**Kick-off memo: automatic wet tile saw**

We make tools for tilers and small stone shops and sell them from our catalogue. Customers cut large porcelain with hand-pushed saws. The edge wanders, and one person stands in the spray for the whole cut. They want a portable machine that makes the pass by itself.

**What it must do**
- Cut tiles up to 800 mm long in one straight pass, at any angle from square to 45°.
- Take material up to 25 mm thick square and 15 mm mitred.
- Run an 800 mm pass in thin tile in 20 s or less.
- Cut repeat strips from 250 to 750 mm wide against a guide.
- Carry 50 kg of tile spread over the worktop, which stands 600 to 800 mm high.
- Let the operator start and stop the cut from outside the spray.

**Where it works**
- On building sites and in yards, wet and gritty, about two hours of cutting a day.
- Two people carry it: 55 kg at most.
- Overall length is 1,400 mm at most, to load across a van.
- Packed with one hand tool, it passes a 700 mm doorway.

**What it must fit**
- A 220 V, 10 A earthed socket; total input 1,900 W.
- 30 mA residual current protection, and all exposed metal near mains earthed.
- The 20 mm bore diamond blades that our dealers stock.
- The user's own 15 litre bucket. There is no tap on most sites, so the water must go round.

**Business**
- 2,000 machines a year.
- Build cost €400 at most, and €120,000 for all tooling.

Processes and suppliers are open. Please come back with a layout, the load cases behind it, and a plain verdict on each point above, including those you can't meet.

# The design

**1. Loads that the cut sets**

- Blade drag: a peak spindle torque of 2.2 N m on a 57.5 mm radius gives 38 N.
- Feed: grinding pushes back harder than it drags. I assume three times, 115 N, plus 40 N for sliding friction, wipers and cables. That makes 155 N, to be tested.
- Tile: 50 kg on the worktop, and 100 N at the tip of each rear arm.

**2. The tile lies still and the saw travels**

A sliding table needs 1,600 mm of room to pass an 800 mm tile under a fixed blade, more than the 1,400 mm that the machine may be long. A head moving on a bridge needs 844 mm of travel, and the machine ends up 1,266 mm long from wheel tyre to drive cover.

Two round rails, 215 mm apart, carry the head. A single rail would need a second guide against the motor's overhang. The rails sit 75 mm in front of the blade and 140 mm behind it, so the saw's weight falls between them.

**3. Blade size and what hangs beside it**

Thickness is lost to whatever hangs lowest beside the blade. I hold the gear case to 21 mm below the spindle, which stands 49 mm above the table. That passes 28 mm. A 115 mm blade then reaches 8.5 mm below the table top, into a 32 mm gap in the deck. A 105 mm blade would reach only 3.5 mm below it and stop 8 mm short of the end of an 800 mm mitre.

**4. Tilting about the cut line**

The whole bridge tilts on two pivots in the blade's plane, 7 mm above the table. At 45° the blade's tip moves only 11 mm sideways and stays in the gap. With the pivot up at the rails it would swing 142 mm.

Arc slots stop the bridge at 0° and 45°, and its weight leans on the stop at both ends. Between them, about 21 kg (estimated) some 190 mm up needs at most 28 N m near 45°. Two knobs at 67 mm radius must each hold 210 N, or 1.0 kN of clamping at a friction of 0.2. A hand torque of 3 N m on M10 gives about 1.5 kN.

**5. A feed that survives slurry at the price**

Ball guides and a ball screw would need covers against grit and cost more. I use polymer-lined plain bushes between wipers, and a toothed belt.

- **Motor:** 3.6 N m on a 17.5 mm pitch radius gives 206 N against 155 N. At 28 rpm the 110 mm pulley circumference gives 51 mm/s. The current limit caps the push near 400 N.
- **Bushes:** cutting thrust and weight put about 100 N on each of four, 0.05 MPa over 30 x 64 mm.
- **Rails:** stainless tube, 30 x 2.5 mm. Half of a 9 kg head (estimated) at the middle of 1,104 mm bends each by 0.3 mm. Solid bars would add 8.5 kg.
- **Ends of travel:** inductive switches stop the head about 2 mm before its buffers meet the strikers.

The carriage plate holds the rear blocks through slots, so they find their own rail before they are tightened.

**6. Driving the blade**

A two-pole induction motor turns a 115 mm blade at about 2,800 rpm, or 17 m/s at the rim, and is heavy. A 1,800 W universal motor at 26,800 rpm through 16 and 33 teeth gives 13,000 rpm and 78 m/s, only 2% under the blade's 13,300 rpm. The supplier must show that the motor stays below 27,400 rpm at no load, at the highest mains voltage too. Brushes wear, and change from outside; their life is to be tested.

The gears are helical. Peak tooth force is 2.2 N m / 17.6 mm = 125 N. The leading edge of the blade cuts downward and presses the tile on the table.

**7. Worktop and overhangs**

Two extruded beams, two crossbars and an extruded deck bolt together through slots. A welded steel frame would need straightening and would rust at every scratch. With 500 N at the middle of its 670 mm span, the deck sags about 0.4 mm.

Front arms, 690 mm long, stand on props and carry the fence. Rear arms are 400 mm long. They stand on props too, 102 mm short of their ends, since the machine could tip without them. Where such a foot hangs clear of uneven ground, a tip load of 100 N puts 40 N m on the joint. A web in the beam backs the heel of the joint; I estimate 4 mm of sag, to be tested.

Two pins rise from the deck to hold the tile against the feed, and sink for long work.

**8. Water and current**

A 24 V pump stands in the bucket. Gutters in the deck lead to a trough that drains back through a hose. Mains, water, earth and control leads reach the head through one drag chain. The plug holds the 30 mA breaker, and earth studs join box, hood, carriage, gear case, tray and table. Paint and anodising insulate, so a toothed washer bites through to bare metal at each stud and each end plate screw, and the beams' threads are cut after anodising. The painted parts of the bridge and the saw hanger are masked where they bolt together, and greased there against rust. The stop button cuts the 24 V rail that feeds the feed motor, the pump and the spindle relay. With a hand transmitter, the radio receiver will let the operator stand clear.

**9. Making it for 2,000 a year**

- **Extruded 6063:** beams, deck, crossbars, arms, legs and bearing blocks. Screw ports in the frame sections replace welded ends.
- **Stamped:** joint plates, corner plates, arm caps and bush keepers, at 8,000 a year or more each.
- **Laser-cut, and bent where needed:** brackets, strikers, carriage, hanger, tray and box, at one to four a machine. No dies, which protects the tooling budget.
- **Die-cast A380:** gear case and guard in one, with draft, then bored.
- **Moulded:** PP trough; PA6-GF30 motor housing and handle halves, which hold the trigger and leads.
- **Turned or sawn, then ground:** spindle, idler shaft and rails. Gears are hobbed and case-hardened.
- **Bought:** motors, bearings, bushes, belt, chain, pump, switches, castors and blade.

**10. Assembly and service**

1. Join the beams with the deck's crossbars; add deck, stops, trough and end plates.
2. Hang the leg frames on their pivots.
3. Slide the blocks onto the rails; bolt tilt plates and brackets to the rails' ends.
4. Screw on the carriage while the blocks ride on the rails, then the saw unit.
5. Fit belt, control box, drive cover, tray and chain.
6. Set the bridge on its pivots; add arms, props and fence.

For a new blade, the guard cover comes off and a pin spanner holds the flange. Slots in the hanger lower the saw by up to 2 mm as the blade wears.

**11. Check against the memo**

- 800 mm cut: met, square and at 45°. Mitred, the spindle is 51.9 mm from the table top, measured along the blade, and stops 16 mm short of the tile's end. A new blade then cuts √(57.5² - 51.9²) - 16 = 8.8 mm past the tile, and one worn by 2 mm still 3.7 mm. With the saw 3 mm higher, a new blade would end only about 1 mm past it, and some 0.3 mm of wear would leave a nib.
- Thickness: met, 28 mm square and about 19 mm at 45°; 26 and 18 mm with the saw lowered for a worn blade.
- 0 to 45°: met.
- 20 s pass: met by speed, 17 s for the whole 844 mm of travel; cutting force to be tested.
- Strips of 250 to 750 mm: met, 184 to 853 mm.
- 50 kg: met on deck and arms. All of it at the middle of one front arm's 588 mm span gives about 18 MPa against a yield of 170. Without rear props, about 20 kg on the two rear tips together would tip the machine (451 N x 184 mm / 403 mm = 205 N), and my own load case comes to 200 N. With them, even 50 kg on those tips puts only 491 N x 102 mm = 50 N m on the rear feet, against 457 N x 485 mm = 222 N m from the machine's weight. That puts two feet where the user walks. This trip hazard stays open: the props need a signal colour, and the buyer has yet to be asked.
- Worktop height: met, 693 mm.
- Control from outside the spray: not yet met. The radio receiver is fitted; the sealed hand transmitter to match, with a start and a stop key, isn't in the model yet and must be added.
- Mass: 46.6 kg estimated; to be weighed.
- Length: met, 1,266 mm.
- Doorway: met, about 450 mm wide with the arms off. One 5 mm key frees arms and legs.
- 220 V and 1,900 W: met at rated load, 8.6 A. The saw motor takes 1,800 W, feed and pump 30 W each, which leaves 40 W for losses and controls.
- Residual current protection: met, 30 mA in the plug.
- 20 mm bore: met; whether the dealers stock it in 115 mm is a question to the buyer.
- Earthing: studs and toothed washers are fitted; continuity through the painted and anodised joints is to be tested.
- Bucket: met; flow at the blade to be tested.
- Wet duty, two hours a day: to be tested, brushes and bush liners first.
- Build cost and tooling: not costed; parts must be priced and tools quoted before release. Plain bushes, the belt and laser-cut sheet serve them.

Two more weak spots. One M4 set screw on a shaft flat carries the drive pulley's torque, 400 N x 17.5 mm = 7 N m at the limit; its grip has to be worked out, or a key must take over. And if a switch fails, the striker's wall sees 213 MPa against a yield of 235, without the motor's run-on. The wall must grow to 4 mm, for about 117 MPa, and the run-on be added to the sum.

design.py (build123d, millimetres) builds the pieces and their assembly, and ends with product, the parts list, where each made piece names the folder of its shop programs. Its other words: bodies: what moves as one, the first standing still; joins: how the copies of a body hold; joints: a tree, each at 0 in the pose drawn; stops: copies that meet at the end of a range; loops: pins that close a linkage; couples: gears, screws, belts and cables; cables: drawn only; order: each copy with the way it comes from, and how far; show: about six seconds of the product at work; carries: the load of its use; yearly: how many are made in a year; spec: the ratings, loads, sizes and flows of such a product; drives: what moves each axis; tools: tool points with their payload. Part 1 of 4:

FILE: design.py
"""Automatic wet tile bridge saw, 800 mm cut.

x runs from the front arms to the rear, y from the wheel end to the trough end. The blade lies in x = 0.
"""

from functools import cache
from math import acos, atan, ceil, cos, degrees, pi, radians, sin, tan

from build123d import *


X, Y, Z = Vector(1, 0, 0), Vector(0, 1, 0), Vector(0, 0, 1)
BOTH = (-1, 1)
ON_BASE = (Align.CENTER, Align.CENTER, Align.MIN)
CLEAR = {3: 3.4, 4: 4.5, 5: 5.5, 6: 6.6, 8: 9, 10: 11, 12: 13}
CORE = {3: 2.5, 4: 3.3, 5: 4.2, 6: 5, 8: 6.8, 12: 10.2}
SINK = {4: 8.96, 6: 13.44}  # for ISO 10642 heads
TOOTHED = {4: (4.3, 8, 0.5), 8: (8.4, 15, 0.8)}  # washers that bite through paint, for the earth
PITCH = {3: 0.5, 4: 0.7, 5: 0.8, 6: 1, 8: 1.25, 10: 1.5, 12: 1.75}
EDGE_BREAK = 0.3  # on the cut edges that a hand meets; they are drawn square

# Extrusions: slot 8, for M8 slot nuts
WALL = 1.6
SLOT_MOUTH, SLOT_LIP, SLOT_ROOM, SLOT_DEPTH = 8.4, 2, 14, 10
BAR_W, BAR_H = 50, 40
BAR_PORT, CROSSBAR_PORT, PORT_DEPTH = 17, 12, 18

# Table
TABLE_Z, FRAME_X, END_Y = 693, 182, 550
BEAM_W, BEAM_H = 40, 70
INNER_X = FRAME_X - BEAM_W
BEAM_X, BEAM_Z = FRAME_X - BEAM_W / 2, TABLE_Z - BEAM_H / 2
OUTER_SLOT_Z = TABLE_Z - BAR_H / 2
BEAM_PORT_X, BEAM_PORT_Z = 158, (OUTER_SLOT_Z, OUTER_SLOT_Z - 40)
END_T, END_R, END_W, END_DEPTH, END_TOP, END_BOTTOM, EAR_R = 2.5, 1.5, 372, 20, 697, 616, 15
BEAM_Y = END_Y - END_T
DECK_H, DECK_WALL, DECK_END, DECK_SCREW_X = 20, 3, 404, 127
PLANK_IN, PLANK_OUT = 16, 114
PLANK_MID = (PLANK_IN + PLANK_OUT) / 2
DECK_Z = TABLE_Z - DECK_H
INNER_SLOT_Z = DECK_Z - BAR_W / 2
BEAM_WEB_X, BEAM_WEB_Z = FRAME_X - SLOT_DEPTH, INNER_SLOT_Z + SLOT_ROOM / 2  # one web ties a beam's outer slot to its top, one backs the arms' heels
BEARER_Y = (-360, 310)  # two crossbars carry the deck
STOP_X, STOP_Y, STOP_D, STOP_STROKE = 28, -418, 6, 6  # two pins rise from the deck to back the tile against the feed, and sink flush for long work
STOP_HOLES = [(side * STOP_X, 0, DECK_END - STOP_Y + STOP_D / 2) for side in BOTH]
JOINT_T, JOINT_EAR, CAP_T = 5, 34, 2
FOAM_T, FOAM_GAP = 3, 2  # sealing strips
CROSSBAR_X = INNER_X - JOINT_T

# Trough
TROUGH_Y, TROUGH_Z = 458, DECK_Z - 0.4
TROUGH_W, TROUGH_L, TROUGH_DEPTH, TROUGH_WALL = 276, 132, 62, 2.6
TROUGH_FLOOR = TROUGH_WALL - TROUGH_DEPTH
RIM_START, RIM_END = -TROUGH_L / 2 - 8, BEAM_Y - TROUGH_Y - 0.3
RIM_GROOVE = 7  # the rim slides in grooves of the beams
DRAIN_AT, PIPE_D, PIPE_H = (20, 12), 25, 28  # the drain is flush with the floor, so the trough runs empty
TROUGH_HOLE_D, TROUGH_PAD = 12, 5  # a screw in a rubber grommet holds each side to its beam
TROUGH_HOLES = [(side * TROUGH_W / 2, 0, INNER_SLOT_Z - TROUGH_Z) for side in BOTH]

# Cord hooks on the rear beam. At work the pump stands in a 15 litre bucket under the drain hose; pump and plug are drawn stowed
HOOK_Y, HOOK_Z, HOOK_W, HOOK_REACH, HOOK_LIP, HOOK_T = (-380, -150, 20, 370), 605, 30, 80, 25, 2
PUMP_AT, PUMP_BODY, PUMP_PORT_X, PUMP_PORT_H = Vector(215, HOOK_Y[2], HOOK_Z), (50, 76, 50), 10, 10
PLUG_AT, PLUG_BODY, PLUG_SLEEVE = Vector(214, HOOK_Y[1], HOOK_Z), (48, 86, 34), 20
CORD_D, CORD_LANES = 8, (196, 253)
TUBE_D, TUBE_BORE, PUSH_IN_D, PUSH_IN_L, NOZZLE_BORE = 10, 7.5, 14, 14, 4  # polyurethane water tube 10 x 7.5 in push-in fittings

# Legs and wheels
LEG_Y, LEG_PIVOT_Z, LEG_TOP, LEG_MITRE = 502, 597, 612, 20
LOCK_R, FOLD = 44, 89
CORNER_T, CORNER_HOLES = 3, (-13, 42)
LEG_SLEEVE_D, LEG_SLEEVE_WALL, LEG_SLEEVE_L = 10, 0.8, BAR_H + CORNER_T + 0.5  # the pivot bolt clamps a sleeve right through the leg
LEG_HOLE = LEG_SLEEVE_D + 0.2
FOOT_H, FOOT_FLOOR, FOOT_WALL = 16, 4, 1.6
CROSSBAR_Z = 202
WHEEL_Z, WHEEL_D, WHEEL_W, CASTOR_H, CASTOR_HOLE, WHEEL_BOLT = 567, 88, 24, 48, 29, 18
PLATE_T = 3  # bent brackets; their inner radius is the same
CASTOR_Y = -(LEG_Y + BAR_W / 2 + 3.5 + PLATE_T)

# Arms, props and fence
ARM_Y, ARM_L = (-232, 254), 690
REAR_ARM_Y, REAR_ARM_L = (-243, 254), 400
ARM_X = FRAME_X + JOINT_T
PROP_X, PROP_D, PROP_WALL, PROP_Z, INSERT_RIM = (-775, 485), 25, 1.5, 58, 3
PROPS = [(x, y) for x, ys in zip(PROP_X, (ARM_Y, REAR_ARM_Y)) for y in ys]  # one under each arm
PROP_L = TABLE_Z - BAR_H - INSERT_RIM - PROP_Z
FENCE_X, FENCE_L, FENCE_W, FENCE_H, FENCE_WALL, FENCE_R = -535, 570, 25, 12, 1.5, 0.8
FENCE_Y = sum(ARM_Y) / 2
LEVER_TURN = (143, -15)
SLEEVE_HOLE, SLEEVE_L = 14.5, 10  # each lever bears on the tube's lower wall through a sleeve
SLOT_NUT_L, SLOT_NUT_T = 20, 7.5

# Bridge; heights are above the pivot
PIVOT_Z, TILT = 700, 45
RAIL_X, RAIL_UP, RAIL_D, RAIL_WALL = (-75, 140), 186, 30, 2.5
RAIL_Z = PIVOT_Z + RAIL_UP
TILT_T, TILT_GAP, BUSH_D, SPIGOT_D, COLLAR_T = 5, 2, 16, 22, 3
TILT_IN = END_Y + TILT_GAP
TILT_OUT = TILT_IN + TILT_T
KNOB_R = 67
KNOB_X, KNOB_UP = -KNOB_R * cos(radians(TILT)), -KNOB_R * sin(radians(TILT))
SPACER_L, THICK_WASHER = 20, 6
IDLER_FACE = -(TILT_OUT + SPACER_L + PLATE_T)
DRIVE_FACE = TILT_OUT + THICK_WASHER + PLATE_T
BRACKET_TOP, BRACKET_BOTTOM, BRACKET_FLANGE = 222, 153, 20
STRIKER_UP, STRIKER_H, STRIKER_HOLES, STRIKER_TIP = 128, 22, (91, 109), 116
LASER_SCREW, LASER_SCREW_UP, LASER_UP, LASER_DIP, LASER_BORE, LASER_BOSS, LASER_BLOCK = 17, 45, 72, 6, 12.1, 11, (50, 20, 25)

# Feed: T5 belt on pulleys of 22 teeth
BELT_X, BELT_W, BELT_T, BELT_PITCH, PULLEY_R, PULLEY_W, PULLEY_TEETH = -13, 15, 1, 5, 17, 20, 22
PILLOW_H, PILLOW_BOLT, PILLOW_X, SHAFT_D, IDLER_L = 18, 26.5, 20, 10, 62  # KP000
FLAT_DEPTH, FLAT_L = 1, 12
IDLER_Y, PULLEY_Y = IDLER_FACE - PILLOW_H, 604
MOTOR_X, MOTOR_PCD = 5, 45  # a key reaches these screws past the pulley
ANGLE_HOLES = [(x, RAIL_UP + 20 * side) for x in (28, 78) for side in BOTH]
COVER_X, COVER_BOTTOM, COVER_Y, COVER_T = (-96, 162), 148, 640, 1.5
COVER_SCREW_X, COVER_SCREW_Y = (-70, 135), 575
FEED = (-556, 288)  # cuts right through an 800 tile that lies against the stops: 28 thick upright, 19 at 45 degrees

# Tray and drag chain
TRAY_X, TRAY_Z, TRAY_Y, TRAY_T = (158, 212), 855, 545, 2
TRAY_SCREW_Y, TRAY_LIP = (-496, -480, 512, 534), 16
CLIP_X, CLIP_Y, CLIP_DROP = 172, (-490, -210, 70, 350), 9  # clips for the laser's lead
CHAIN_X, CHAIN_W, CHAIN_H, CHAIN_PITCH, CHAIN_LINKS, CHAIN_SWING = 187, 34, 20, 34, 34, 36
FIRST_PIN_Y, LAST_PIN_Y, CHAIN_RISE = 408, 170, 114
CHAIN_Z = TRAY_Z + CHAIN_H / 2
CHAIN_TOP_Z = CHAIN_Z + CHAIN_RISE
CHAIN_END_L, CHAIN_END_HOLE, CHAIN_SCREW = 22, 16, 8
CHAIN_FIXED_Y, CHAIN_MOVING_Y = FIRST_PIN_Y + CHAIN_END_HOLE, LAST_PIN_Y + CHAIN_END_HOLE
JUNCTION_AT, JUNCTION_BODY, JUNCTION_SCREW, JUNCTION_LEAD = Vector(CLIP_X, 505, TRAY_Z), (16, 50, 16), 29, 12  # for 24 V and 5 V only
TRAY_EARTH_AT, CORD_CLAMP_AT, CORD_CLAMP_R, CORD_CLAMP_T = (199, 490), (199, 520), 6, 1.6

# Carriage; y is from its middle
HEAD_Y, HEAD_L = 140, 196
BLOCK_L, BLOCK_H, BLOCK_LUG, BLOCK_BORE, BLOCK_SCREW = 70, 52, 46, 45, (36, 17)
BLOCK_Y = (HEAD_L - BLOCK_L) / 2
LINER_L = 64  # 30 x 45 x 64 linear bush
KEEPER_T, KEEPER_HOLES = 1.5, ((28, -17), (40, -17))
BLOCK_TAP, KEEPER_TAP, BLOCK_CHAMFER = (6, 12, 15), (4, 8, 10), 0.4
CARRIAGE_T = 4
CARRIAGE_Z = RAIL_Z - BLOCK_H / 2 - CARRIAGE_T
BLOCK_HOLES = [(x, end * BLOCK_Y + side * BLOCK_SCREW[1]) for x in (RAIL_X[0] + BLOCK_SCREW[0], RAIL_X[1] - BLOCK_SCREW[0]) for end in BOTH for side in BOTH]
CLAMP_W, CLAMP_L, CLAMP_EARS, CLAMP_TEETH = 26, 86, (38, 42), 16
CLAMP_HOLES = [(13 * a, 15 * b) for a in BOTH for b in BOTH]
PAD_T = BLOCK_H / 2 - PULLEY_R - BELT_T
HANGER_HOLES = [(x, y) for x in (34, 54) for y in (-62, 42)]
BUMPER_MID, BUMPER_Y, BUFFER_L, BUFFER_X, SENSOR_X = 8, 32, 8, 145, 127
BUMPER_HOLES = [(140, BUMPER_MID + 14 * side) for side in BOTH]
VALVE_AT, VALVE_INLET, VALVE_SEAT, VALVE_STUD, TUBE_X = (-10, -93), 30, 7, 10, 45
# The jointed hoses are bent by hand; they are set to pass over the thickest tile, upright and mitred
FRONT_HOSE = [(-9, 6, -92.5), (-18, 12, -95), (-25, 20, -89), (-26, 32, -87), (-20, 41, -90), (-14, 46, -99)]
REAR_HOSE = [(8, -3, -98), (16, -6, -106), (26, -8, -110), (36, -8, -111), (45, -2, -113), (48, 9, -116), (43, 18, -120)]
GLANDS = ((91, -15), (106.5, 1))

# Control box; z is from its floor
BOX_X, BOX_T, BASE_T, BOX_TOP, CREASE_Y, SLOPE = (-84, 142), 1.5, 3, 97, 20, 23.5
FLOOR_Z = RAIL_Z + BLOCK_H / 2 + BASE_T
NOSE_TOP = BOX_TOP - (CREASE_Y + HEAD_L / 2) * tan(radians(SLOPE))
BOX_SIDE = [(HEAD_L / 2, -BASE_T), (HEAD_L / 2, BOX_TOP), (CREASE_Y, BOX_TOP), (-HEAD_L / 2, NOSE_TOP), (-HEAD_L / 2, -BASE_T)]
BOX_SCREWS = [(83 * side, 7) for side in BOTH]
BASE_LIP, BASE_PLAY = 12, 0.6
BOX_MID = sum(BOX_X) / 2
DESK = Plane((0, CREASE_Y, BOX_TOP), X, (0, -sin(radians(SLOPE)), cos(radians(SLOPE))))
PANEL_W, PANEL_L, PANEL_V, PANEL_T = 214, 116, -63, 1
BUTTONS = [(BOX_MID + 46 * (k - 1.5), -79) for k in range(4)]
BUTTON_D, SWITCH_AT, SWITCH_D, LAMPS_AT, LAMPS_R, LAMPS = 19, (96, -38), 22, (-38, -33), 13, 8
DUCT_X, DUCT_Y, DUCT_BOTTOM = 206, 39, 48
DUCT_Z = CHAIN_TOP_Z + CHAIN_H / 2 - FLOOR_Z
GROMMET_AT, GROMMET_D, BREAKER_AT, BREAKER_SCREW, RECEIVER_AT = (76, CHAIN_TOP_Z - FLOOR_Z), 22, (-40, 30), 19, (8, 62)
MAINS_Y, CONTROL_Y, EARTH_INSET, HOOD_EARTH_AT = 80.5, 71, 6, (50, 40)
SUPPLY_AT, RELAY_AT, TERMINALS_AT, EARTH_AT = (32.5, 44.5), (-61, 50), (123, 60), (111, 18)
SUPPLY_SCREW, RELAY_SCREW, TERMINAL_SCREW, EAR_T = 16.5, 30, 10, 3.5
BOARD_AT, BOARD_W, BOARD_L, BOARD_T, STANDOFF_H = (23, -50), 110, 76, 1.6, 8
BOARD_HOLES = [(50 * a, 33 * b) for a in BOTH for b in BOTH]
SOCKETS = {"relay": (-40, 31), "speed": (-30, 31), "lamps": (-18.5, 31), "forward": (-7, 31), "back": (12, 31), "supply": (25, 30), "stop": (38, 30),
           "bridge": (6, 19), "near limit": (48, 16), "far limit": (48, 3), "radio": (48, -10)}

# Saw unit: Z along the spindle from the blade, Y up
BLADE_Y, BLADE_Z, BLADE_D, BLADE_T, BLADE_BORE = 152, 742, 115, 1.2, 20
MODULE, PINION_TEETH, GEAR_TEETH, HELIX, BACKLASH, MESH_ANGLE = 1, 16, 33, 20, 0.08, 60  # helical teeth in 5 g of lithium grease
PITCH_MODULE = MODULE / cos(radians(HELIX))
CENTRES = PITCH_MODULE * (PINION_TEETH + GEAR_TEETH) / 2
MOTOR_AT = (CENTRES * cos(radians(MESH_ANGLE)), CENTRES * sin(radians(MESH_ANGLE)))
GUARD_FRONT, GUARD_FLOOR, GUARD_BACK, CUP_TOP, CASE_END, CAST_WALL = -8, 11, 14, 39.5, 56, 3
BELLY, DRUM_D, CUP_D = 21, 87, 45  # only the blade hangs lower under the spindle than the belly, so a 28 slab passes
GUARD_SIDE = [(-95, -17, 1.5), (-42, -17, 8), (-30, -BELLY, 8), (36, -BELLY, 8), (48, -17, 8), (102, -17, 1.5), (111, 36, 60), (72, 91, 55), (-95, 91, 18)]
BLADE_ROOM = [(-70, -40), (62, -40), (62, 30, 50), (25, 74, 50), (-52, 74, 12), (-70, 45, 30)]
GUARD_WINDOW, GUARD_RIB = [(-14, 61, 3), (-14, 70, 3), (-49, 70, 9), (-66, 42, 5), (-58, 31, 4), (-38, 53, 40)], (-94, -54, 66, 70)
VENT_ANGLES, VENT_W = (280, 293, 306, 338, 351), 5  # the fan blows out under its drum, behind the guard; the lowest slot drains it
CASE_EARTH_AT = (62, 70)
COVER_BOSSES, FLAP_BOSSES, HANGER_BOSSES = ((-75, 14), (-8, 78)), ((86, 39), (78, -8)), ((-85, 55), (-45, 82), (30, 82))
BOX_BORE, BOX_LEAD_IN, BOX_SCREW, BOX_FACE = 38, 0.6, 26, 6
LIP_SEAL, LIP_SEAL_Z = (18, 24, 3), 7  # keeps the slurry from the main bearing
MAIN_BEARING_Z, GEAR_Z, GEAR_W, TAIL_BEARING_Z, PINION_Z, PINION_W = 11, 24, 10, 37, 23, 12
PINION_KEY_Z = PINION_Z + PINION_W / 2
NOSE_D, NOSE_FLATS, NOSE_PLAY, FLANGE_D, FLANGE_BACK, FLANGE_FRONT = 15, 13, 0.05, 40, 5, -6.6
SPANNER_D, SPANNER_HOLES = 3.5, ((-12, 0), (12, 0))  # a pin spanner holds the outer flange to change the blade
KEY_W, KEY_L, KEY_DEPTH = 4, 8, 2.5  # DIN 6885 A
LUGS = [(49 * cos(radians(a)), 49 * sin(radians(a))) for a in (110, 180, 322)]
LUG_H, REGISTER_D, REGISTER_H = 20, 80, 3
GUARD_TAP, LUG_TAP, HANGER_THREAD = (4, 9, 11), (5, 12, 14.5), 10
# Seats in the gear case: mouth, diameter, and depth along Z
BOX_SEAT, TAIL_SEAT = ((0, 0, GUARD_FLOOR), BOX_BORE, 11.5), ((0, 0, TAIL_BEARING_Z - 2), 18.99, 8.2)  # bearing 626
TAIL_RELIEF = ((0, 0, TAIL_SEAT[0][2] + TAIL_SEAT[2]), 15.5, 0.5)  # the seat's floor takes the gear's thrust from the outer ring only
GEAR_ROOM = ((0, 0, 22), 37.8, 13)
FAN_SEAT, REGISTER = ((*MOTOR_AT, TAIL_BEARING_Z + 10), 25.98, -10), ((*MOTOR_AT, CASE_END), REGISTER_D, -REGISTER_H - 0.5)  # bearing 629
STACK_Z, STEP_Z, BRUSH_Z, REAR_BEARING_Z, HOUSING_L, HOUSING_WALL = 38.5, 85, 131, 142, 155, 3
COVE_R, ROOT_R = HOUSING_WALL / 2, 0.8  # inside corners of the housing: between walls, and at the roots of ribs
STACK_END, STACK_PAD = STEP_Z - COVE_R, (-9, 9, 26, 42)  # the stator seats on two pads, clear of the shoulder's cove
BRUSH_WALL, BOOT_BOSS_D, BOOT_SEAT_R = (17.4, 20), 31, 12.8
FIELD_SCREW, BRUSH_D, LEAD_HOLE_D, LEAD_U = 32, 12, 6, 9
FIELD_BOSS_D, FIELD_PILOT, FIELD_PILOT_DEPTH = 9.6, 4, 16.5  # the stator's screws end in blind bosses, inside the insulation
FIELD_FLATS = 58  # the cooling air passes between these and the housing
FAN_D, FAN_HUB, FAN_W = 75, 40, 12  # an axial fan fills the housing's mouth
VANES, VANE_CHORD, VANE_T, VANE_PITCH = 14, 16, 1.5, 30  # they blow toward the gear case when the blade turns clockwise, seen from the front
HANDLE_H, HANDLE_WALL, HANDLE_TOP = 15, 2.5, 82
HANDLE_TOE = -28  # the loop ends in a blunt land under the motor
LAP_H, LAP_PLAY, CORD_GRIP_D, HANDLE_DRAIN_U = 1.5, 0.1, 9.4, -38
HANDLE_SIDE = [(18, 0), (18, HANDLE_TOP, 12), (-114, HANDLE_TOP, 25), (-136, 45, 25), (-108, 3, 30), (-52, -36, 15), (0, -36)]
HANDLE_WINDOW = [(-34, 58, 6), (-104, 58, 8), (-110, 42, 8), (-91, 19, 10), (-64, 0, 5), (-56, 28, 20)]
HANDLE_SCREWS = ((-119, 50), (-88, 3))
TRIGGER_AT = (-81, 69)
CORD_U = HEAD_Y + GLANDS[0][1] - BLADE_Y - MOTOR_AT[0]

# Half sections of the turned pieces: (radius, z), from one end of the bore round the outside to the other
RAIL_PLUG = [(6, -23), (11.75, -23), (12.25, -22.5), (12.25, -COLLAR_T), (14.9, -COLLAR_T), (14.9, -2), (14.2, 0),  # the cone leads wipers and bushes on
             (SPIGOT_D / 2, 0), (SPIGOT_D / 2, 4), (10.5, 4.5), (6, 4.5)]
RAIL_SPACER = [(6.5, 0), (14.5, 0), (15, 0.5), (15, SPACER_L - 0.5), (14.5, SPACER_L), (6.5, SPACER_L)]
BUSH_L = TILT_GAP + TILT_T + 0.4
PIVOT_BUSH = [(5.1, 0), (13.7, 0), (14, 0.3), (14, TILT_GAP), (7.97, TILT_GAP), (7.97, BUSH_L - 0.4), (7.57, BUSH_L), (5.1, BUSH_L)]
IDLER_SHAFT = [(0, -IDLER_L / 2), (4.5, -IDLER_L / 2), (4.995, 0.5 - IDLER_L / 2), (4.995, IDLER_L / 2 - 0.5), (4.5, IDLER_L / 2), (0, IDLER_L / 2)]
SPINDLE = [(0, -5), (6.98, -5), (7.48, -4.5), (7.48, FLANGE_BACK), (9, FLANGE_BACK), (9, 10), (8.5, MAIN_BEARING_Z), (6.005, MAIN_BEARING_Z), (6.005, 35.8),
           (5.6, 36.2), (4.5, 36.2), (4.5, TAIL_BEARING_Z), (3.003, TAIL_BEARING_Z), (3.003, 42.6), (2.6, 43), (0, 43)]
SPINDLE_THREAD, SPINDLE_DRILL, CLIP_GROOVE = 12.4, 14.4, (11.5, 1.1)  # DIN 471 groove for 12
BEARING_BOX = [(9.5, BOX_FACE), (31.5, BOX_FACE), (32, 6.5), (32, GUARD_FLOOR), (18.98, GUARD_FLOOR), (18.98, 21), (18.4, 22), (16.4, 22), (15.99, 21.6),
               (15.99, MAIN_BEARING_Z), (13.5, MAIN_BEARING_Z), (13.5, 10.4), (12.4, 10.4), (12, 10), (12, LIP_SEAL_Z), (9.5, LIP_SEAL_Z)]
SEAL_GROOVE = (35.6, 13, 2)
INNER_FLANGE = [(6.4, -0.4), (9.97, -0.4), (9.97, BLADE_T / 2), (FLANGE_D / 2, BLADE_T / 2), (FLANGE_D / 2, 3.5), (18.5, FLANGE_BACK), (6.4, FLANGE_BACK)]
OUTER_FLANGE = [(6.4, FLANGE_FRONT), (14, FLANGE_FRONT), (FLANGE_D / 2, -4), (FLANGE_D / 2, -0.9), (19.7, -BLADE_T / 2), (6.4, -BLADE_T / 2)]
GEAR_BLANK = [(6, -3), (8.7, -3), (9, -2.7), (9, 0), (18.2, 0), (18.5, 0.3), (18.5, GEAR_W - 0.3), (18.2, GEAR_W), (6, GEAR_W)]
PINION_BLANK = [(4, 0), (9.2, 0), (9.5, 0.3), (9.5, PINION_W - 0.3), (9.2, PINION_W), (6.5, PINION_W), (6.5, PINION_W + 2), (4, PINION_W + 2)]


# ---------------------------------------------------------------- sketch helpers

def place(at, z=Z, x=None):
    return Location(Plane(origin=at, x_dir=x, z_dir=z))


def outline(*corners):
    """A polygon whose corners (x, y, radius) are rounded."""
    area = sum(a[0] * b[1] - a[1] * b[0] for a, b in zip(corners, corners[1:] + corners[:1]))
    with BuildSketch() as sketch:
        Polygon(*[c[:2] for c in (corners if area > 0 else corners[::-1])], align=None)
        for x, y, radius in (c for c in corners if len(c) == 3):
            fillet(sketch.vertices().sort_by_distance((x, y, 0))[0], radius)
    return sketch.sketch


def strip(t, r, *points):
    """The section of a bent sheet: one face runs through the points, and the metal lies to its left."""
    points = [Vector(p) for p in points]
    ways = [(b - a).normalized() for a, b in zip(points, points[1:])]
    near, far = [], []
    for point, before, after in zip(points, ways[:1] + ways, ways + ways[-1:]):
        other = point + Z.cross(before + after) * (t / (1 + before.dot(after)))
        turn = before.cross(after).Z
        radii = ((), ()) if abs(turn) < 1e-6 else ((r + t,), (r,)) if turn > 0 else ((r,), (r + t,))
        near.append((point.X, point.Y, *radii[0]))
        far.append((other.X, other.Y, *radii[1]))
    return outline(*near, *far[::-1])


def discs(d, *centres):
    with BuildSketch() as sketch:
        with Locations(*(centres or [(0, 0)])):
            Circle(d / 2)
    return sketch.sketch


def hexagon(flats):
    with BuildSketch() as sketch:
        RegularPolygon(flats / 2, 6, major_radius=False)
    return sketch.sketch


def oblong(x0, x1, y0, y1, radius=None):
    return outline(*[(x, y, radius) if radius else (x, y) for x, y in ((x0, y0), (x1, y0), (x1, y1), (x0, y1))])


def level(z):
    return Plane.XY.offset(z)


def turned(section):
    with BuildPart() as part:
        revolve(Plane.XZ * outline(*section), Axis.Z)
    return part.part


def slotted_section(w, h, slots, ports, core):
    """A hollow extrusion. Slots (x, y, angle) open along their angle; ports (x, y, angle, web) hang on a web that way."""
    with BuildSketch() as sketch:
        RectangleRounded(w, h, 1.5)
        RectangleRounded(w - 2 * WALL, h - 2 * WALL, 0.5, mode=Mode.SUBTRACT)
        for x, y, angle, web in ports:
            with Locations(Location((x, y), angle)):
                Circle(core / 2 + 2.4)
                Rectangle(web, 2.4, align=(Align.MIN, Align.CENTER))
                Circle(core / 2, mode=Mode.SUBTRACT)
                Rectangle(core / 2 + 2.5, 0.6 * core, align=(Align.MAX, Align.CENTER), mode=Mode.SUBTRACT)
        for x, y, angle in slots:
            mouth = Location((x, y), angle)
            add(mouth * oblong(-SLOT_DEPTH - WALL, 0, -SLOT_ROOM / 2 - WALL, SLOT_ROOM / 2 + WALL))
            add(mouth * oblong(-SLOT_DEPTH, -SLOT_LIP, -SLOT_ROOM / 2, SLOT_ROOM / 2, 0.4), mode=Mode.SUBTRACT)
            add(mouth * oblong(-SLOT_DEPTH / 2, 1, -SLOT_MOUTH / 2, SLOT_MOUTH / 2), mode=Mode.SUBTRACT)
    return sketch.sketch


# ---------------------------------------------------------------- table

@cache
def beam_section():
    side, port_x = BEAM_W / 2, BEAM_PORT_X - BEAM_X
    upper, lower = (z - BEAM_Z for z in BEAM_PORT_Z)
    groove = TROUGH_Z - TROUGH_WALL - BEAM_Z
    web_x, web_z = BEAM_WEB_X - BEAM_X, BEAM_WEB_Z - BEAM_Z
    with BuildSketch() as sketch:
        add(slotted_section(BEAM_W, BEAM_H, [(side, upper, 0), (-side, INNER_SLOT_Z - BEAM_Z, 180)], [(port_x, upper, 90, 19), (port_x, lower, -90, 9)], CORE[8]))
        add(oblong(-side, RIM_GROOVE + WALL - side, groove - WALL, groove + 3 + WALL))
        add(oblong(-side, RIM_GROOVE - side, groove, groove + 3), mode=Mode.SUBTRACT)
        add(oblong(web_x - WALL, web_x, upper, BEAM_H / 2))
        add(oblong(SLOT_DEPTH - side, side, web_z, web_z + WALL))
    return sketch.sketch


def make_side_beam():
    with BuildPart() as part:
        extrude(beam_section(), BEAM_Y, both=True)
        with Locations([place((BEAM_PORT_X - BEAM_X, z - BEAM_Z, end * BEAM_Y), Z * end) for z in BEAM_PORT_Z for end in BOTH]):
            Hole(4, PORT_DEPTH + 3)
    return part.part


@cache
def deck_section():
    """Four planks on one floor; the gutters between them lead the water to the trough."""
    edge = INNER_X - 0.5
    with BuildSketch() as sketch:
        add(oblong(0, edge, 0, DECK_WALL))
        add(oblong(edge - DECK_WALL, edge, 0, 14))
        add(outline((PLANK_IN, 0), (PLANK_OUT, 0), (PLANK_OUT, DECK_H, 1.5), (PLANK_IN, DECK_H, 1.5)))
        for x0, x1 in ((PLANK_IN + DECK_WALL, PLANK_MID - 5.2), (PLANK_MID + 5.2, PLANK_OUT - DECK_WALL)):
            add(oblong(x0, x1, DECK_WALL, DECK_H - DECK_WALL, 1), mode=Mode.SUBTRACT)
        add(oblong(PLANK_MID - 1.5, PLANK_MID + 1.5, DECK_H - 3, DECK_H), mode=Mode.SUBTRACT)
        add(discs(CORE[5], (PLANK_MID, DECK_H / 2)), mode=Mode.SUBTRACT)
        mirror(about=Plane.YZ)
    return sketch.sketch


def make_deck():
    with BuildPart() as part:
        extrude(deck_section(), DECK_END + BEAM_Y - FOAM_GAP, dir=Z)
        with Locations([place((side * PLANK_MID, DECK_H / 2, 0), -Z) for side in BOTH]):
            Hole(2.5, 13)
        with Locations([place((side * DECK_SCREW_X, DECK_WALL, DECK_END - y), Y) for side in BOTH for y in BEARER_Y]):
            Hole(CLEAR[8] / 2, DECK_WALL)
        with Locations([place(at, -Y) for at in STOP_HOLES]):
            Hole(6)
    return part.part


def make_deck_cap():
    with BuildPart() as part:
        with BuildSketch():
            add(oblong(9 - INNER_X, INNER_X - 9, -10, DECK_WALL - 0.5, 2))
            for side in BOTH:
                add(oblong(side * PLANK_IN, side * PLANK_OUT, -5, DECK_H - 0.5, 2))
                add(oblong(side * (INNER_X - 15), side * (INNER_X - 1), 0, 14, 2))  # turns the outer gutter into the trough
                add(oblong(side * (PLANK_MID - 3), side * (PLANK_MID + 3), DECK_H - 4, DECK_H), mode=Mode.SUBTRACT)
                add(discs(CLEAR[5], (side * PLANK_MID, DECK_H / 2)), mode=Mode.SUBTRACT)
        extrude(amount=CAP_T)
    return part.part


@cache
def crossbar_section():
    return slotted_section(BAR_W, BAR_H, [(BAR_W / 2, 0, 0), (-BAR_W / 2, 0, 180)], [(0, side * CROSSBAR_PORT, side * 90, 7) for side in BOTH], CORE[6])


def make_crossbar():
    with BuildPart() as part:
        extrude(crossbar_section(), CROSSBAR_X, both=True)
        with Locations([place((0, side * CROSSBAR_PORT, end * CROSSBAR_X), Z * end) for side in BOTH for end in BOTH]):
            Hole(3, PORT_DEPTH)
    return part.part


def joint_plate(length, width, port):
    """Screws into the end of a bar, and bolts to a slot by its two ears."""
    with BuildPart() as part:
        with BuildSketch():
            add(outline((0, -width / 2), (length / 2, -width / 2, 3), (JOINT_EAR + 13, -7, 8), (JOINT_EAR + 13, 7, 8), (length / 2, width / 2, 3), (0, width / 2)))
            add(discs(CLEAR[8], (JOINT_EAR, 0)), mode=Mode.SUBTRACT)
            mirror(about=Plane.YZ)
        extrude(amount=JOINT_T, dir=Z)
        with Locations([(side * port, 0, JOINT_T) for side in BOTH]):
            CounterSinkHole(CLEAR[6] / 2, SINK[6] / 2, counter_sink_angle=90)
    return part.part


def make_crossbar_plate():
    return joint_plate(BAR_H, BAR_W, CROSSBAR_PORT)


def make_arm_plate():
    return joint_plate(BAR_W, BAR_H, BAR_PORT)


def make_end_plate():
    """A pan over the beam ends, about the tilt axis; its ear carries the pivot."""
    half, top, bottom, bend = END_W / 2, END_TOP - PIVOT_Z, END_BOTTOM - PIVOT_Z, END_T + END_R
    with BuildPart() as part:
        with BuildSketch():
            add(oblong(bend - half, half - bend, bottom, top - bend))
            add(oblong(-EAR_R, EAR_R, top - bend, 0))
            Circle(EAR_R)
            for side in BOTH:
                add(oblong(side * EAR_R, side * (EAR_R + 3), top - bend - 3, 0, 1), mode=Mode.SUBTRACT)
        extrude(amount=-END_T)
        top_flange = strip(END_T, END_R, (top, -END_DEPTH), (top, 0), (top - bend - 1, 0))
        side_flange = strip(END_T, END_R, (half, -END_DEPTH), (half, 0), (half - bend - 1, 0))
        flanges = [extrude(Plane.YZ.offset(EAR_R + 3) * top_flange, half - bend - EAR_R - 3.5, mode=Mode.PRIVATE),
                   extrude(Plane.XZ.offset(-bottom) * side_flange, bottom - top + bend + 0.5, mode=Mode.PRIVATE)]
        add(flanges)
        mirror(flanges, Plane.YZ)
        with Locations([(side * BEAM_PORT_X, z - PIVOT_Z) for side in BOTH for z in BEAM_PORT_Z]):
            Hole(CLEAR[8] / 2)
        with Locations([(side * KNOB_X, KNOB_UP) for side in BOTH]):
            Hole(CLEAR[10] / 2)
        Hole(5.1)
    return part.part


@cache
def trough_room():
    with BuildPart() as room:
        w, length = TROUGH_W / 2 - TROUGH_WALL, TROUGH_L / 2 - TROUGH_WALL
        extrude(oblong(-w, w, -length, length, 10), TROUGH_FLOOR, taper=2)
        fillet(room.edges().group_by(Axis.Z)[0], 3)
        extrude(level(TROUGH_FLOOR) * discs(PIPE_D - 4, DRAIN_AT), -PIPE_H - TROUGH_WALL, taper=1)
    return room.part


@cache
def trough_moulding():
    with BuildPart() as part:
        extrude(oblong(-TROUGH_W / 2, TROUGH_W / 2, -TROUGH_L / 2, TROUGH_L / 2, 10 + TROUGH_WALL), -TROUGH_DEPTH, taper=2)
        fillet(part.edges().group_by(Axis.Z)[0], 3 + TROUGH_WALL)
        rim = INNER_X + RIM_GROOVE - 0.4
        extrude(oblong(-rim, rim, RIM_START, RIM_END, 3), -TROUGH_WALL)
        extrude(level(-TROUGH_DEPTH) * discs(PIPE_D + 1.2, DRAIN_AT), -PIPE_H, taper=1)
        add(trough_room(), mode=Mode.SUBTRACT)
    return part.part


def make_trough():
    with BuildPart() as part:
        add(trough_moulding())
        with Locations([place(at, X * side) for at, side in zip(TROUGH_HOLES, BOTH)]):
            Hole(TROUGH_HOLE_D / 2, 6)
    return part.part


def make_cord_hook():
    """About its screw in the rear beam's slot"""
    floor = HOOK_Z - HOOK_T - OUTER_SLOT_Z
    with BuildPart() as part:
        extrude(Plane.XZ * strip(HOOK_T, HOOK_T, (0, 10), (0, floor), (HOOK_REACH, floor), (HOOK_REACH, floor + HOOK_LIP)), HOOK_W / 2, both=True)
        fillet([e for e in part.edges().filter_by(Axis.X) if e.center().Z > floor + HOOK_LIP - 1], 5)
        with Locations(place((0, 0, 0), -X)):
            Hole(CLEAR[8] / 2, HOOK_T)
    return part.part


# ---------------------------------------------------------------- legs, arms and fence

@cache
def bar_section():
    return slotted_section(BAR_W, BAR_H, [(0, side * BAR_H / 2, side * 90) for side in BOTH], [(BAR_PORT, 0, 0, 7), (-BAR_PORT, 0, 180, 7)], CORE[6])


def make_leg():
    length = LEG_TOP - FOOT_FLOOR
    with BuildPart() as part:
        extrude(bar_section(), length + BAR_W / 2)
        # the mitre lets the top swing under the beam
        split(bisect_by=Plane((0, 0, length), z_dir=(-sin(radians(LEG_MITRE)), 0, cos(radians(LEG_MITRE)))), keep=Keep.BOTTOM)
        with Locations(place((0, 0, LEG_PIVOT_Z - FOOT_FLOOR), Y)):
            Hole(LEG_HOLE / 2)
    return part.part


def make_leg_sleeve():
    with BuildPart() as part:
        Cylinder(LEG_SLEEVE_D / 2, LEG_SLEEVE_L, align=ON_BASE)
        Hole(LEG_SLEEVE_D / 2 - LEG_SLEEVE_WALL)
    return part.part


def foot_room():
    with BuildPart() as room:
        with BuildSketch(level(FOOT_FLOOR)):
            RectangleRounded(BAR_W - 0.8, BAR_H - 0.8, 1.1)
        extrude(amount=FOOT_H - FOOT_FLOOR)
    return room.part


def make_foot_cap():
    with BuildPart() as part:
        with BuildSketch():
            RectangleRounded(BAR_W + 2 * FOOT_WALL, BAR_H + 2 * FOOT_WALL, 3)
        extrude(amount=FOOT_H)
        fillet(part.edges().group_by(Axis.Z)[0], 1)
        add(foot_room(), mode=Mode.SUBTRACT)
    return part.part


def make_corner_plate():
    """About the leg's pivot; the ends of the arc slot stop the leg upright and folded."""
    bolts = OUTER_SLOT_Z - LEG_PIVOT_Z
    with BuildPart() as part:
        with BuildSketch():
            add(outline((-BAR_W / 2, -55, 4), (55, -55, 54), (55, bolts + 12, 6), (-BAR_W / 2, bolts + 12, 6)))
            SlotArc(Edge.make_circle(LOCK_R, start_angle=270.2, end_angle=269.8 + FOLD), 8.4, mode=Mode.SUBTRACT)
            Circle(LEG_SLEEVE_D / 2 + 0.2, mode=Mode.SUBTRACT)
            with Locations((0, 16), (0, 16 - LOCK_R)):
                SlotOverall(12, 3.5, rotation=90, mode=Mode.SUBTRACT)
            add(discs(CLEAR[8], *[(x, bolts) for x in CORNER_HOLES]), mode=Mode.SUBTRACT)
        extrude(amount=CORNER_T / 2, both=True)
    return part.part


def make_wheel_bracket():
    """Wraps the leg from its inner slot to its end face; either way up, a slot screw and the leg's pivot bolt hold it."""
    side, face = -BAR_H / 2 - PLATE_T, CASTOR_Y + LEG_Y
    with BuildPart() as part:
        extrude(strip(PLATE_T, PLATE_T, (side, BAR_W / 2), (side, face), (BAR_H / 2 - 1, face)), 37, both=True)
        fillet(part.edges().filter_by(Axis.X).group_by(Axis.Y)[-1], 12)
        with Locations([place((side, 0, way * z), -X) for way in BOTH for z in (WHEEL_BOLT, LEG_PIVOT_Z - WHEEL_Z)]):
            Hole(CLEAR[8] / 2, PLATE_T)
        with Locations([place((0, face, z * CASTOR_HOLE), -Y) for z in BOTH]):
            Hole(CLEAR[5] / 2, PLATE_T)
    return part.part


def arm(length):
    with BuildPart() as part:
        extrude(bar_section(), length)
        with Locations([place((side * BAR_PORT, 0, z), way) for side in BOTH for z, way in ((0, -Z), (length, Z))]):
            Hole(3, PORT_DEPTH)
    return part.part


def make_front_arm():
    return arm(ARM_L)


def make_rear_arm():
    return arm(REAR_ARM_L)


def make_arm_cap():
    with BuildPart() as part:
        with BuildSketch():
            RectangleRounded(BAR_W, BAR_H, 1.5)
            add(discs(CLEAR[6], (-BAR_PORT, 0), (BAR_PORT, 0)), mode=Mode.SUBTRACT)
            with Locations((0, -BAR_H / 2)):
                SlotOverall(2 * SLOT_DEPTH, SLOT_MOUTH, rotation=90, mode=Mode.SUBTRACT)
        extrude(amount=CAP_T)
    return part.part


def make_prop_tube():
    with BuildPart() as part:
        Cylinder(PROP_D / 2, PROP_L, align=ON_BASE)
        Hole(PROP_D / 2 - PROP_WALL)
    return part.part


def make_fence():
    with BuildPart() as part:
        with BuildSketch():
            RectangleRounded(FENCE_W, FENCE_H, FENCE_R)
            Rectangle(FENCE_W - 2 * FENCE_WALL, FENCE_H - 2 * FENCE_WALL, mode=Mode.SUBTRACT)
        extrude(amount=FENCE_L / 2, both=True)
        with Locations([place((0, 0, y - FENCE_Y), Y) for y in ARM_Y]):
            Hole(CLEAR[8] / 2)
            Cylinder(SLEEVE_HOLE / 2, FENCE_H, align=ON_BASE, mode=Mode.SUBTRACT)
    return part.part


# ---------------------------------------------------------------- bridge

def make_tilt_plate():
    """The fork, about its pivot; the ends of the arc slot stop it at 0 and 45 degrees."""
    front, rear = RAIL_X
    top = RAIL_UP + 20
    with BuildPart() as part:
        with BuildSketch():
            add(outline((-83, -28, 60), (-52, -68, 25), (66, -68, 16), (rear + 27, top, 18), (rear - 12, top, 19), (56, 64, 50), (-17, 64, 32),
                        (front + 16, top, 18), (front - 20, top, 18)))
            SlotArc(Edge.make_circle(KNOB_R, start_angle=180.2, end_angle=179.8 + TILT), 10.6, mode=Mode.SUBTRACT)
            Circle(BUSH_D / 2, mode=Mode.SUBTRACT)
            add(discs(SPIGOT_D + 0.4, *[(x, RAIL_UP) for x in RAIL_X]), mode=Mode.SUBTRACT)
            with Locations([(side * LASER_SCREW, LASER_SCREW_UP) for side in BOTH]):
                SlotOverall(13, 5, mode=Mode.SUBTRACT)
            add(discs(5, (-56, 69), (-46, 60), (71, 11), (85, 12)), mode=Mode.SUBTRACT)  # for cable ties
        extrude(amount=TILT_T / 2, both=True)
    return part.part


def make_pivot_bush():
    return turned(PIVOT_BUSH)


def make_rail():
    with BuildPart() as part:
        Cylinder(RAIL_D / 2, 2 * (TILT_IN - COLLAR_T))
        Hole(RAIL_D / 2 - RAIL_WALL)  # a tube ground to h8, with a welded plug in each end
    return part.part


def make_rail_plug():
    return turned(RAIL_PLUG)


def make_rail_spacer():
    return turned(RAIL_SPACER)


@cache
def rail_bracket():
    """Ties the rail ends together; the hook at the rear carries a striker."""
    front, rear, edge = RAIL_X[0] - 16, RAIL_X[1] + 19, BRACKET_TOP - 2 * PLATE_T
    with BuildPart() as part:
        with BuildSketch():
            add(outline((front, BRACKET_BOTTOM, 2), (128, BRACKET_BOTTOM, 2), (128, 139, 2), (81, 139, 2), (81, 114, 2), (180, 114, 45), (180, 192, 8),
                        (rear, 192, 2), (rear, edge), (front, edge)))
            add(discs(CLEAR[12], *[(x, RAIL_UP) for x in RAIL_X]), mode=Mode.SUBTRACT)
            add(discs(CLEAR[4], *[(x, STRIKER_UP) for x in STRIKER_HOLES]), mode=Mode.SUBTRACT)
            with Locations((BELT_X, RAIL_UP)):
                RectangleRounded(PULLEY_W + 3, 42, 2, mode=Mode.SUBTRACT)
        extrude(amount=-PLATE_T)
        extrude(Plane.YZ.offset(front) * strip(PLATE_T, PLATE_T, (BRACKET_TOP, -BRACKET_FLANGE), (BRACKET_TOP, 0), (edge - 1, 0)), rear - front)
    return part.part


def make_idler_bracket():
    with BuildPart() as part:
        add(rail_bracket())
        with Locations([(BELT_X + a * PILLOW_X, RAIL_UP + b * PILLOW_BOLT) for a in BOTH for b in BOTH]):
            Hole(CLEAR[5] / 2, PLATE_T + 1)
    return part.part


def make_drive_bracket():
    with BuildPart() as part:
        add(rail_bracket())
        with Locations(ANGLE_HOLES):
            Hole(CLEAR[5] / 2, PLATE_T)
        with Locations([place((x, BRACKET_TOP, DRIVE_FACE - PLATE_T - COVER_SCREW_Y), Y) for x in COVER_SCREW_X]):
            Hole(2.5, PLATE_T)
    return part.part


def make_motor_angle():
    """About the motor's axis; its slots set the belt's tension"""
    foot = DRIVE_FACE - PULLEY_Y
    with BuildPart() as part:
        extrude(strip(PLATE_T, PLATE_T, (MOTOR_X - PLATE_T, 32), (MOTOR_X - PLATE_T, foot), (88, foot)), 30, both=True)
        with BuildSketch(Plane.YZ):
            SlotCenterToCenter(4, 20.4)
            with PolarLocations(MOTOR_PCD / 2, 4, rotate=False):
                SlotCenterToCenter(4, CLEAR[4])
        extrude(amount=MOTOR_X, mode=Mode.SUBTRACT)
        with Locations([place((x, foot, up - RAIL_UP), -Y) for x, up in ANGLE_HOLES]):
            Hole(CLEAR[5] / 2, PLATE_T)
    return part.part


def make_drive_cover():
    (x0, x1), top, rim, bend = COVER_X, BRACKET_TOP + COVER_T, COVER_Y - DRIVE_FACE - 0.3, 2 * COVER_T + 0.2
    with BuildPart() as part:
        wrap = strip(COVER_T, COVER_T, (COVER_BOTTOM, rim - 20), (COVER_BOTTOM, 0), (top, 0), (top, rim))
        extrude(Plane.YZ.offset(x0 + bend) * wrap, x1 - x0 - 2 * bend)
        ends = strip(COVER_T, COVER_T, (x0, rim), (x0, 0), (x1, 0), (x1, rim))
        extrude(Plane.XZ.offset(bend - top) * ends, top - COVER_BOTTOM - 2 * bend)
        with Locations([place((x, top, COVER_Y - COVER_SCREW_Y), Y) for x in COVER_SCREW_X]):
            Hole(CLEAR[5] / 2, COVER_T)
        with Locations(place((x1, RAIL_UP, COVER_Y - PULLEY_Y), X)):
            Hole(6.2, COVER_T)  # for the motor lead's gland
    return part.part


def make_idler_shaft():
    with BuildPart() as part:
        add(turned(IDLER_SHAFT))
        with Locations((SHAFT_D / 2, 0, 0)):
            Box(2 * FLAT_DEPTH, SHAFT_D, FLAT_L, mode=Mode.SUBTRACT)  # flat for the pulley's set screw
    return part.part


def striker(end):
    """Ends the carriage's travel and carries the chain tray; y runs from the bracket toward the carriage."""
    foot = (DRIVE_FACE if end > 0 else -IDLER_FACE) - PLATE_T
    length = foot - end * (HEAD_Y + BUMPER_MID + FEED[end > 0]) - BUMPER_Y - BUFFER_L
    with BuildPart() as part:
        extrude(strip(PLATE_T, PLATE_T, (STRIKER_HOLES[0] - 9, 0), (TRAY_X[0], 0), (TRAY_X[0], length), (STRIKER_TIP, length)), STRIKER_H / 2, both=True)
        with Locations([place((x, 0, 0), -Y) for x in STRIKER_HOLES]):
            Hole(CLEAR[4] / 2, PLATE_T)
        with BuildSketch(Plane.YZ.offset(TRAY_X[0])):
            with Locations([(foot - end * y, 0) for y in TRAY_SCREW_Y if y * end > 0]):
                SlotCenterToCenter(3, CLEAR[5])
            with Locations((length - 17, 0)):
                SlotOverall(10, 7)
        extrude(amount=-PLATE_T, mode=Mode.SUBTRACT)
    return part.part


def make_long_striker():
    return striker(-1)


def make_short_striker():
    return striker(1)


def make_chain_tray():
    (x0, x1), lip, bolts = TRAY_X, -TRAY_LIP, PIVOT_Z + STRIKER_UP - TRAY_Z
    with BuildPart() as part:
        extrude(Plane.XZ * strip(TRAY_T, TRAY_T, (x1, lip), (x1, 0), (x0, 0), (x0, bolts - 10)), TRAY_Y, both=True)
        extrude(Plane.YZ.offset(x0) * oblong(TRAY_SCREW_Y[1] + 10, TRAY_SCREW_Y[2] - 12, -60, lip, 4), TRAY_T, mode=Mode.SUBTRACT)
        with Locations([place((x0, y, bolts), -X) for y in TRAY_SCREW_Y]):
            Hole(CLEAR[5] / 2, TRAY_T)
        with BuildSketch():
            for side in BOTH:
                add(discs(CLEAR[4], (CHAIN_X + side * CHAIN_SCREW, CHAIN_FIXED_Y), (JUNCTION_AT.X, JUNCTION_AT.Y + side * JUNCTION_SCREW)))
            add(discs(CLEAR[4], TRAY_EARTH_AT, CORD_CLAMP_AT))
            with Locations((JUNCTION_AT.X, JUNCTION_AT.Y)):
                SlotCenterToCenter(2 * JUNCTION_LEAD, 10, rotation=90)
        extrude(amount=-TRAY_T, mode=Mode.SUBTRACT)
    return part.part


LASER_AXIS = place((0, LASER_UP, LASER_BLOCK[2] / 2), (0, -sin(radians(LASER_DIP)), cos(radians(LASER_DIP))), X)


def laser_holder_section():
    w, h = LASER_BLOCK[0] / 2, LASER_BLOCK[1] / 2
    half = [(w, LASER_SCREW_UP - h, 1), (w, LASER_SCREW_UP + h, 1), (LASER_BOSS, LASER_SCREW_UP + h, 2), (LASER_BOSS, LASER_UP + LASER_BOSS, 8)]
    return outline(*half, *[(-x, y, radius) for x, y, radius in half[::-1]])


def make_laser_holder():
    with BuildPart() as part:
        extrude(laser_holder_section(), LASER_BLOCK[2], dir=Z)
        with Locations(LASER_AXIS):
            Hole(LASER_BORE / 2)
        with Locations([(side * LASER_SCREW, LASER_SCREW_UP) for side in BOTH]):
            Hole(CORE[4] / 2)
            Hole(2, 9)
        with Locations(place((0, LASER_UP + LASER_BOSS, LASER_BLOCK[2] / 2), Y)):
            Hole(2, 8)
    return part.part


# ---------------------------------------------------------------- carriage

def block_section(bore=BLOCK_BORE):
    with BuildSketch() as sketch:
        Circle(BLOCK_H / 2)
        add(outline((0, -BLOCK_H / 2), (BLOCK_LUG, -BLOCK_H / 2, 2), (BLOCK_LUG, BLOCK_H / 2, 2), (0, BLOCK_H / 2)))
        Circle(bore / 2, mode=Mode.SUBTRACT)
    return sketch.sketch


def blind_tap(d, thread, drill):
    """What a drill and a tap take out, from z = 0 down."""
    core = CORE[d] / 2
    return turned([(0, 0), (d / 2, 0), (d / 2, -thread), (core, -thread), (core, -drill), (0, -drill - core * tan(radians(31)))])

def make_bearing_block():
    plate_hole, keeper_hole = blind_tap(*BLOCK_TAP), blind_tap(*KEEPER_TAP)
    with BuildPart() as part:
        extrude(block_section(), BLOCK_L / 2, both=True)
        chamfer([e for e in part.edges().filter_by(GeomType.CIRCLE) if abs(e.radius - BLOCK_BORE / 2) < 0.01], BLOCK_CHAMFER)
        with Locations([place((BLOCK_SCREW[0], face * BLOCK_H / 2, side * BLOCK_SCREW[1]), Y * face) for face in BOTH for side in BOTH]):
            add(plate_hole, mode=Mode.SUBTRACT)
        with Locations([place((x, y, end * BLOCK_L / 2), Z * end) for x, y in KEEPER_HOLES for end in BOTH]):
            add(keeper_hole, mode=Mode.SUBTRACT)
    return part.part


def make_bush_keeper():
    with BuildPart() as part:
        with BuildSketch() as sketch:
            add(oblong(8, BLOCK_LUG - 0.5, 1 - BLOCK_H / 2, BLOCK_H / 2 - 1, 2))
            Circle(BLOCK_BORE / 2 - 1.5, mode=Mode.SUBTRACT)
            fillet(sketch.vertices().sort_by_distance((0, 0, 0))[:2], 1)
            add(discs(CLEAR[4], *KEEPER_HOLES), mode=Mode.SUBTRACT)
        extrude(amount=KEEPER_T / 2, both=True)
    return part.part


def block_holes():
    """The front rail leads; slots let the rear blocks find their own rail before their screws are tightened"""
    with BuildSketch() as sketch:
        add(discs(CLEAR[6], *BLOCK_HOLES[:4]))
        with Locations(BLOCK_HOLES[4:]):
            SlotCenterToCenter(2, CLEAR[6])
    return sketch.sketch


def make_carriage_plate():
    (vx, vy), end = VALVE_AT, HEAD_L / 2
    with BuildPart() as part:
        with BuildSketch():
            add(oblong(RAIL_X[0] - 5, RAIL_X[1] + 12, -end, end, 5))
            add(oblong(vx - 12, vx + 12, vy - 11, 0, 8))
            add(oblong(TUBE_X - 7, TUBE_X + 7, -end - 10, vy + 8, 6), mode=Mode.SUBTRACT)
            add(block_holes(), mode=Mode.SUBTRACT)
            with Locations(HANGER_HOLES):
                SlotCenterToCenter(4, CLEAR[6], mode=Mode.SUBTRACT)  # set the blade in line with the travel
            add(discs(4, *[(BELT_X + x, y) for x, y in CLAMP_HOLES]), mode=Mode.SUBTRACT)
            add(discs(4, *BUMPER_HOLES), mode=Mode.SUBTRACT)
            add(discs(CLEAR[4], EARTH_AT), mode=Mode.SUBTRACT)
            add(discs(CLEAR[8], VALVE_AT), mode=Mode.SUBTRACT)
            add(discs(14, *GLANDS), mode=Mode.SUBTRACT)
        extrude(amount=CARRIAGE_T)
    return part.part


def belt_jaw(thickness):
    with BuildPart() as part:
        with BuildSketch():
            RectangleRounded(CLAMP_W, CLAMP_L, 2)
            RectangleRounded(*CLAMP_EARS, 2)
            add(discs(CLEAR[4], *CLAMP_HOLES), mode=Mode.SUBTRACT)
        extrude(amount=thickness)
    return part.part


def make_belt_pad():
    return belt_jaw(PAD_T)


def make_belt_clamp():
    """Its slots take eight T5 teeth of each end of the belt"""
    with BuildPart() as part:
        add(belt_jaw(PLATE_T))
        with BuildSketch():
            with GridLocations(0, BELT_PITCH, 1, CLAMP_TEETH):
                RectangleRounded(BELT_W + 0.6, 2.7, 0.3)
        extrude(amount=PLATE_T, mode=Mode.SUBTRACT)
    return part.part


def make_buffer_bracket():
    """Hangs under the carriage with a buffer and a limit switch toward each striker"""
    drop = PIVOT_Z + STRIKER_UP - CARRIAGE_Z
    with BuildPart() as part:
        section = strip(PLATE_T, PLATE_T, (BUMPER_Y, drop - 11), (BUMPER_Y, 0), (-BUMPER_Y, 0), (-BUMPER_Y, drop - 11))
        extrude(Plane.YZ.offset(STRIKER_TIP) * Pos(BUMPER_MID, 0) * section, 36)
        for x, d in ((BUFFER_X, 4), (SENSOR_X, 8)):
            with Locations(place((x, 0, drop), Y)):
                Hole(d / 2)
        with Locations(BUMPER_HOLES):
            Hole(CLEAR[4] / 2)
    return part.part


def make_saw_hanger():
    """An angle from the back of the guard to the carriage plate, about the spindle"""
    top = CARRIAGE_Z - BLADE_Z
    with BuildPart() as part:
        extrude(Plane.YZ.offset(-94) * strip(CARRIAGE_T, CARRIAGE_T, (44, GUARD_BACK), (top, GUARD_BACK), (top, 64)), 136)
        extrude(outline((-72, 30), (60, 30), (60, 69), (18, 69, 4), (10, 77, 4), (-30, 77, 10), (-72, 50, 10)), GUARD_BACK + 10, mode=Mode.SUBTRACT)
        with BuildSketch(level(GUARD_BACK)):
            with Locations(HANGER_BOSSES):
                SlotCenterToCenter(4, CLEAR[6], rotation=90)  # set the blade's depth
        extrude(amount=CARRIAGE_T, mode=Mode.SUBTRACT)
        with Locations([place((HEAD_Y + y - BLADE_Y, top, x), Y) for x, y in HANGER_HOLES]):
            Hole(CLEAR[6] / 2, CARRIAGE_T)
    return part.part


# ---------------------------------------------------------------- control box

def make_box_base():
    x0, x1 = BOX_X[0] + BOX_T + BASE_PLAY, BOX_X[1] - BOX_T - BASE_PLAY
    with BuildPart() as part:
        extrude(Plane.XZ * strip(BASE_T, 2, (x0, BASE_LIP), (x0, -BASE_T), (x1, -BASE_T), (x1, BASE_LIP)), HEAD_L / 2 - BOX_T - FOAM_GAP, both=True)
        with BuildSketch():
            add(block_holes())
            add(discs(12.4, *GLANDS))
            add(discs(CLEAR[4], EARTH_AT))
            add(discs(4.2, *[(BOARD_AT[0] + x, BOARD_AT[1] + y) for x, y in BOARD_HOLES]))
            for side in BOTH:
                add(discs(CLEAR[3], (SUPPLY_AT[0], SUPPLY_AT[1] + side * SUPPLY_SCREW)))
                add(discs(3, (RELAY_AT[0], RELAY_AT[1] + side * RELAY_SCREW), (TERMINALS_AT[0], TERMINALS_AT[1] + side * TERMINAL_SCREW)))
        extrude(amount=-BASE_T, mode=Mode.SUBTRACT)
        with Locations([place((0, y, z), X) for y, z in BOX_SCREWS]):
            Hole(1.5)
    return part.part


def desk_holes():
    with BuildSketch() as sketch:
        add(discs(BUTTON_D + 0.4, *BUTTONS))
        add(discs(SWITCH_D + 0.4, SWITCH_AT))
        with Locations(LAMPS_AT), PolarLocations(LAMPS_R, LAMPS):
            Circle(1.8)
    return sketch.sketch


def make_box_hood():
    with BuildPart() as part:
        extrude(Plane.YZ.offset(BOX_X[0] + BOX_T) * strip(BOX_T, BOX_T, *BOX_SIDE), BOX_X[1] - BOX_X[0] - 2 * BOX_T)
        extrude(DESK * desk_holes(), -BOX_T, mode=Mode.SUBTRACT)
    return part.part


def make_front_cheek():
    with BuildPart() as part:
        extrude(outline(BOX_SIDE[0], *[(*corner, 2 * BOX_T) for corner in BOX_SIDE[1:-1]], BOX_SIDE[-1]), BOX_T)
        with Locations(BOX_SCREWS):
            Hole(1.8)
    return part.part


def make_rear_cheek():
    with BuildPart() as part:
        add(make_front_cheek())
        with BuildSketch():
            add(discs(GROMMET_D, GROMMET_AT))
            add(discs(12.4, RECEIVER_AT))
            add(discs(CLEAR[4], HOOD_EARTH_AT))
            with Locations(BREAKER_AT):
                RectangleRounded(25, 15, 2)
                with GridLocations(2 * BREAKER_SCREW, 0, 2, 1):
                    Circle(CLEAR[3] / 2)
        extrude(amount=BOX_T, mode=Mode.SUBTRACT)
    return part.part


def make_chain_duct():
    with BuildPart() as part:
        section = strip(BOX_T, BOX_T, (HEAD_L / 2, DUCT_BOTTOM), (HEAD_L / 2, DUCT_Z + BOX_T), (DUCT_Y, DUCT_Z + BOX_T))
        extrude(Plane.YZ.offset(BOX_X[1]) * section, DUCT_X - BOX_X[1])
        with Locations([(CHAIN_X + side * CHAIN_SCREW, CHAIN_MOVING_Y - HEAD_Y, DUCT_Z) for side in BOTH]):
            Hole(CLEAR[4] / 2)
        with Locations((BOX_X[1], GROMMET_AT[0], DUCT_Z)):
            Box(4, GROMMET_D, 2 * BOX_T, mode=Mode.SUBTRACT)  # clears the grommet's flange
    return part.part


def make_panel():
    with BuildPart() as part:
        with BuildSketch():
            with Locations((BOX_MID, PANEL_V)):
                RectangleRounded(PANEL_W, PANEL_L, 2)
            add(desk_holes(), mode=Mode.SUBTRACT)
        extrude(amount=PANEL_T)
    return part.part


def make_control_board():
    with BuildPart() as part:
        Box(BOARD_W, BOARD_L, BOARD_T, align=ON_BASE)
        with Locations(BOARD_HOLES):
            Hole(1.6)
    return part.part
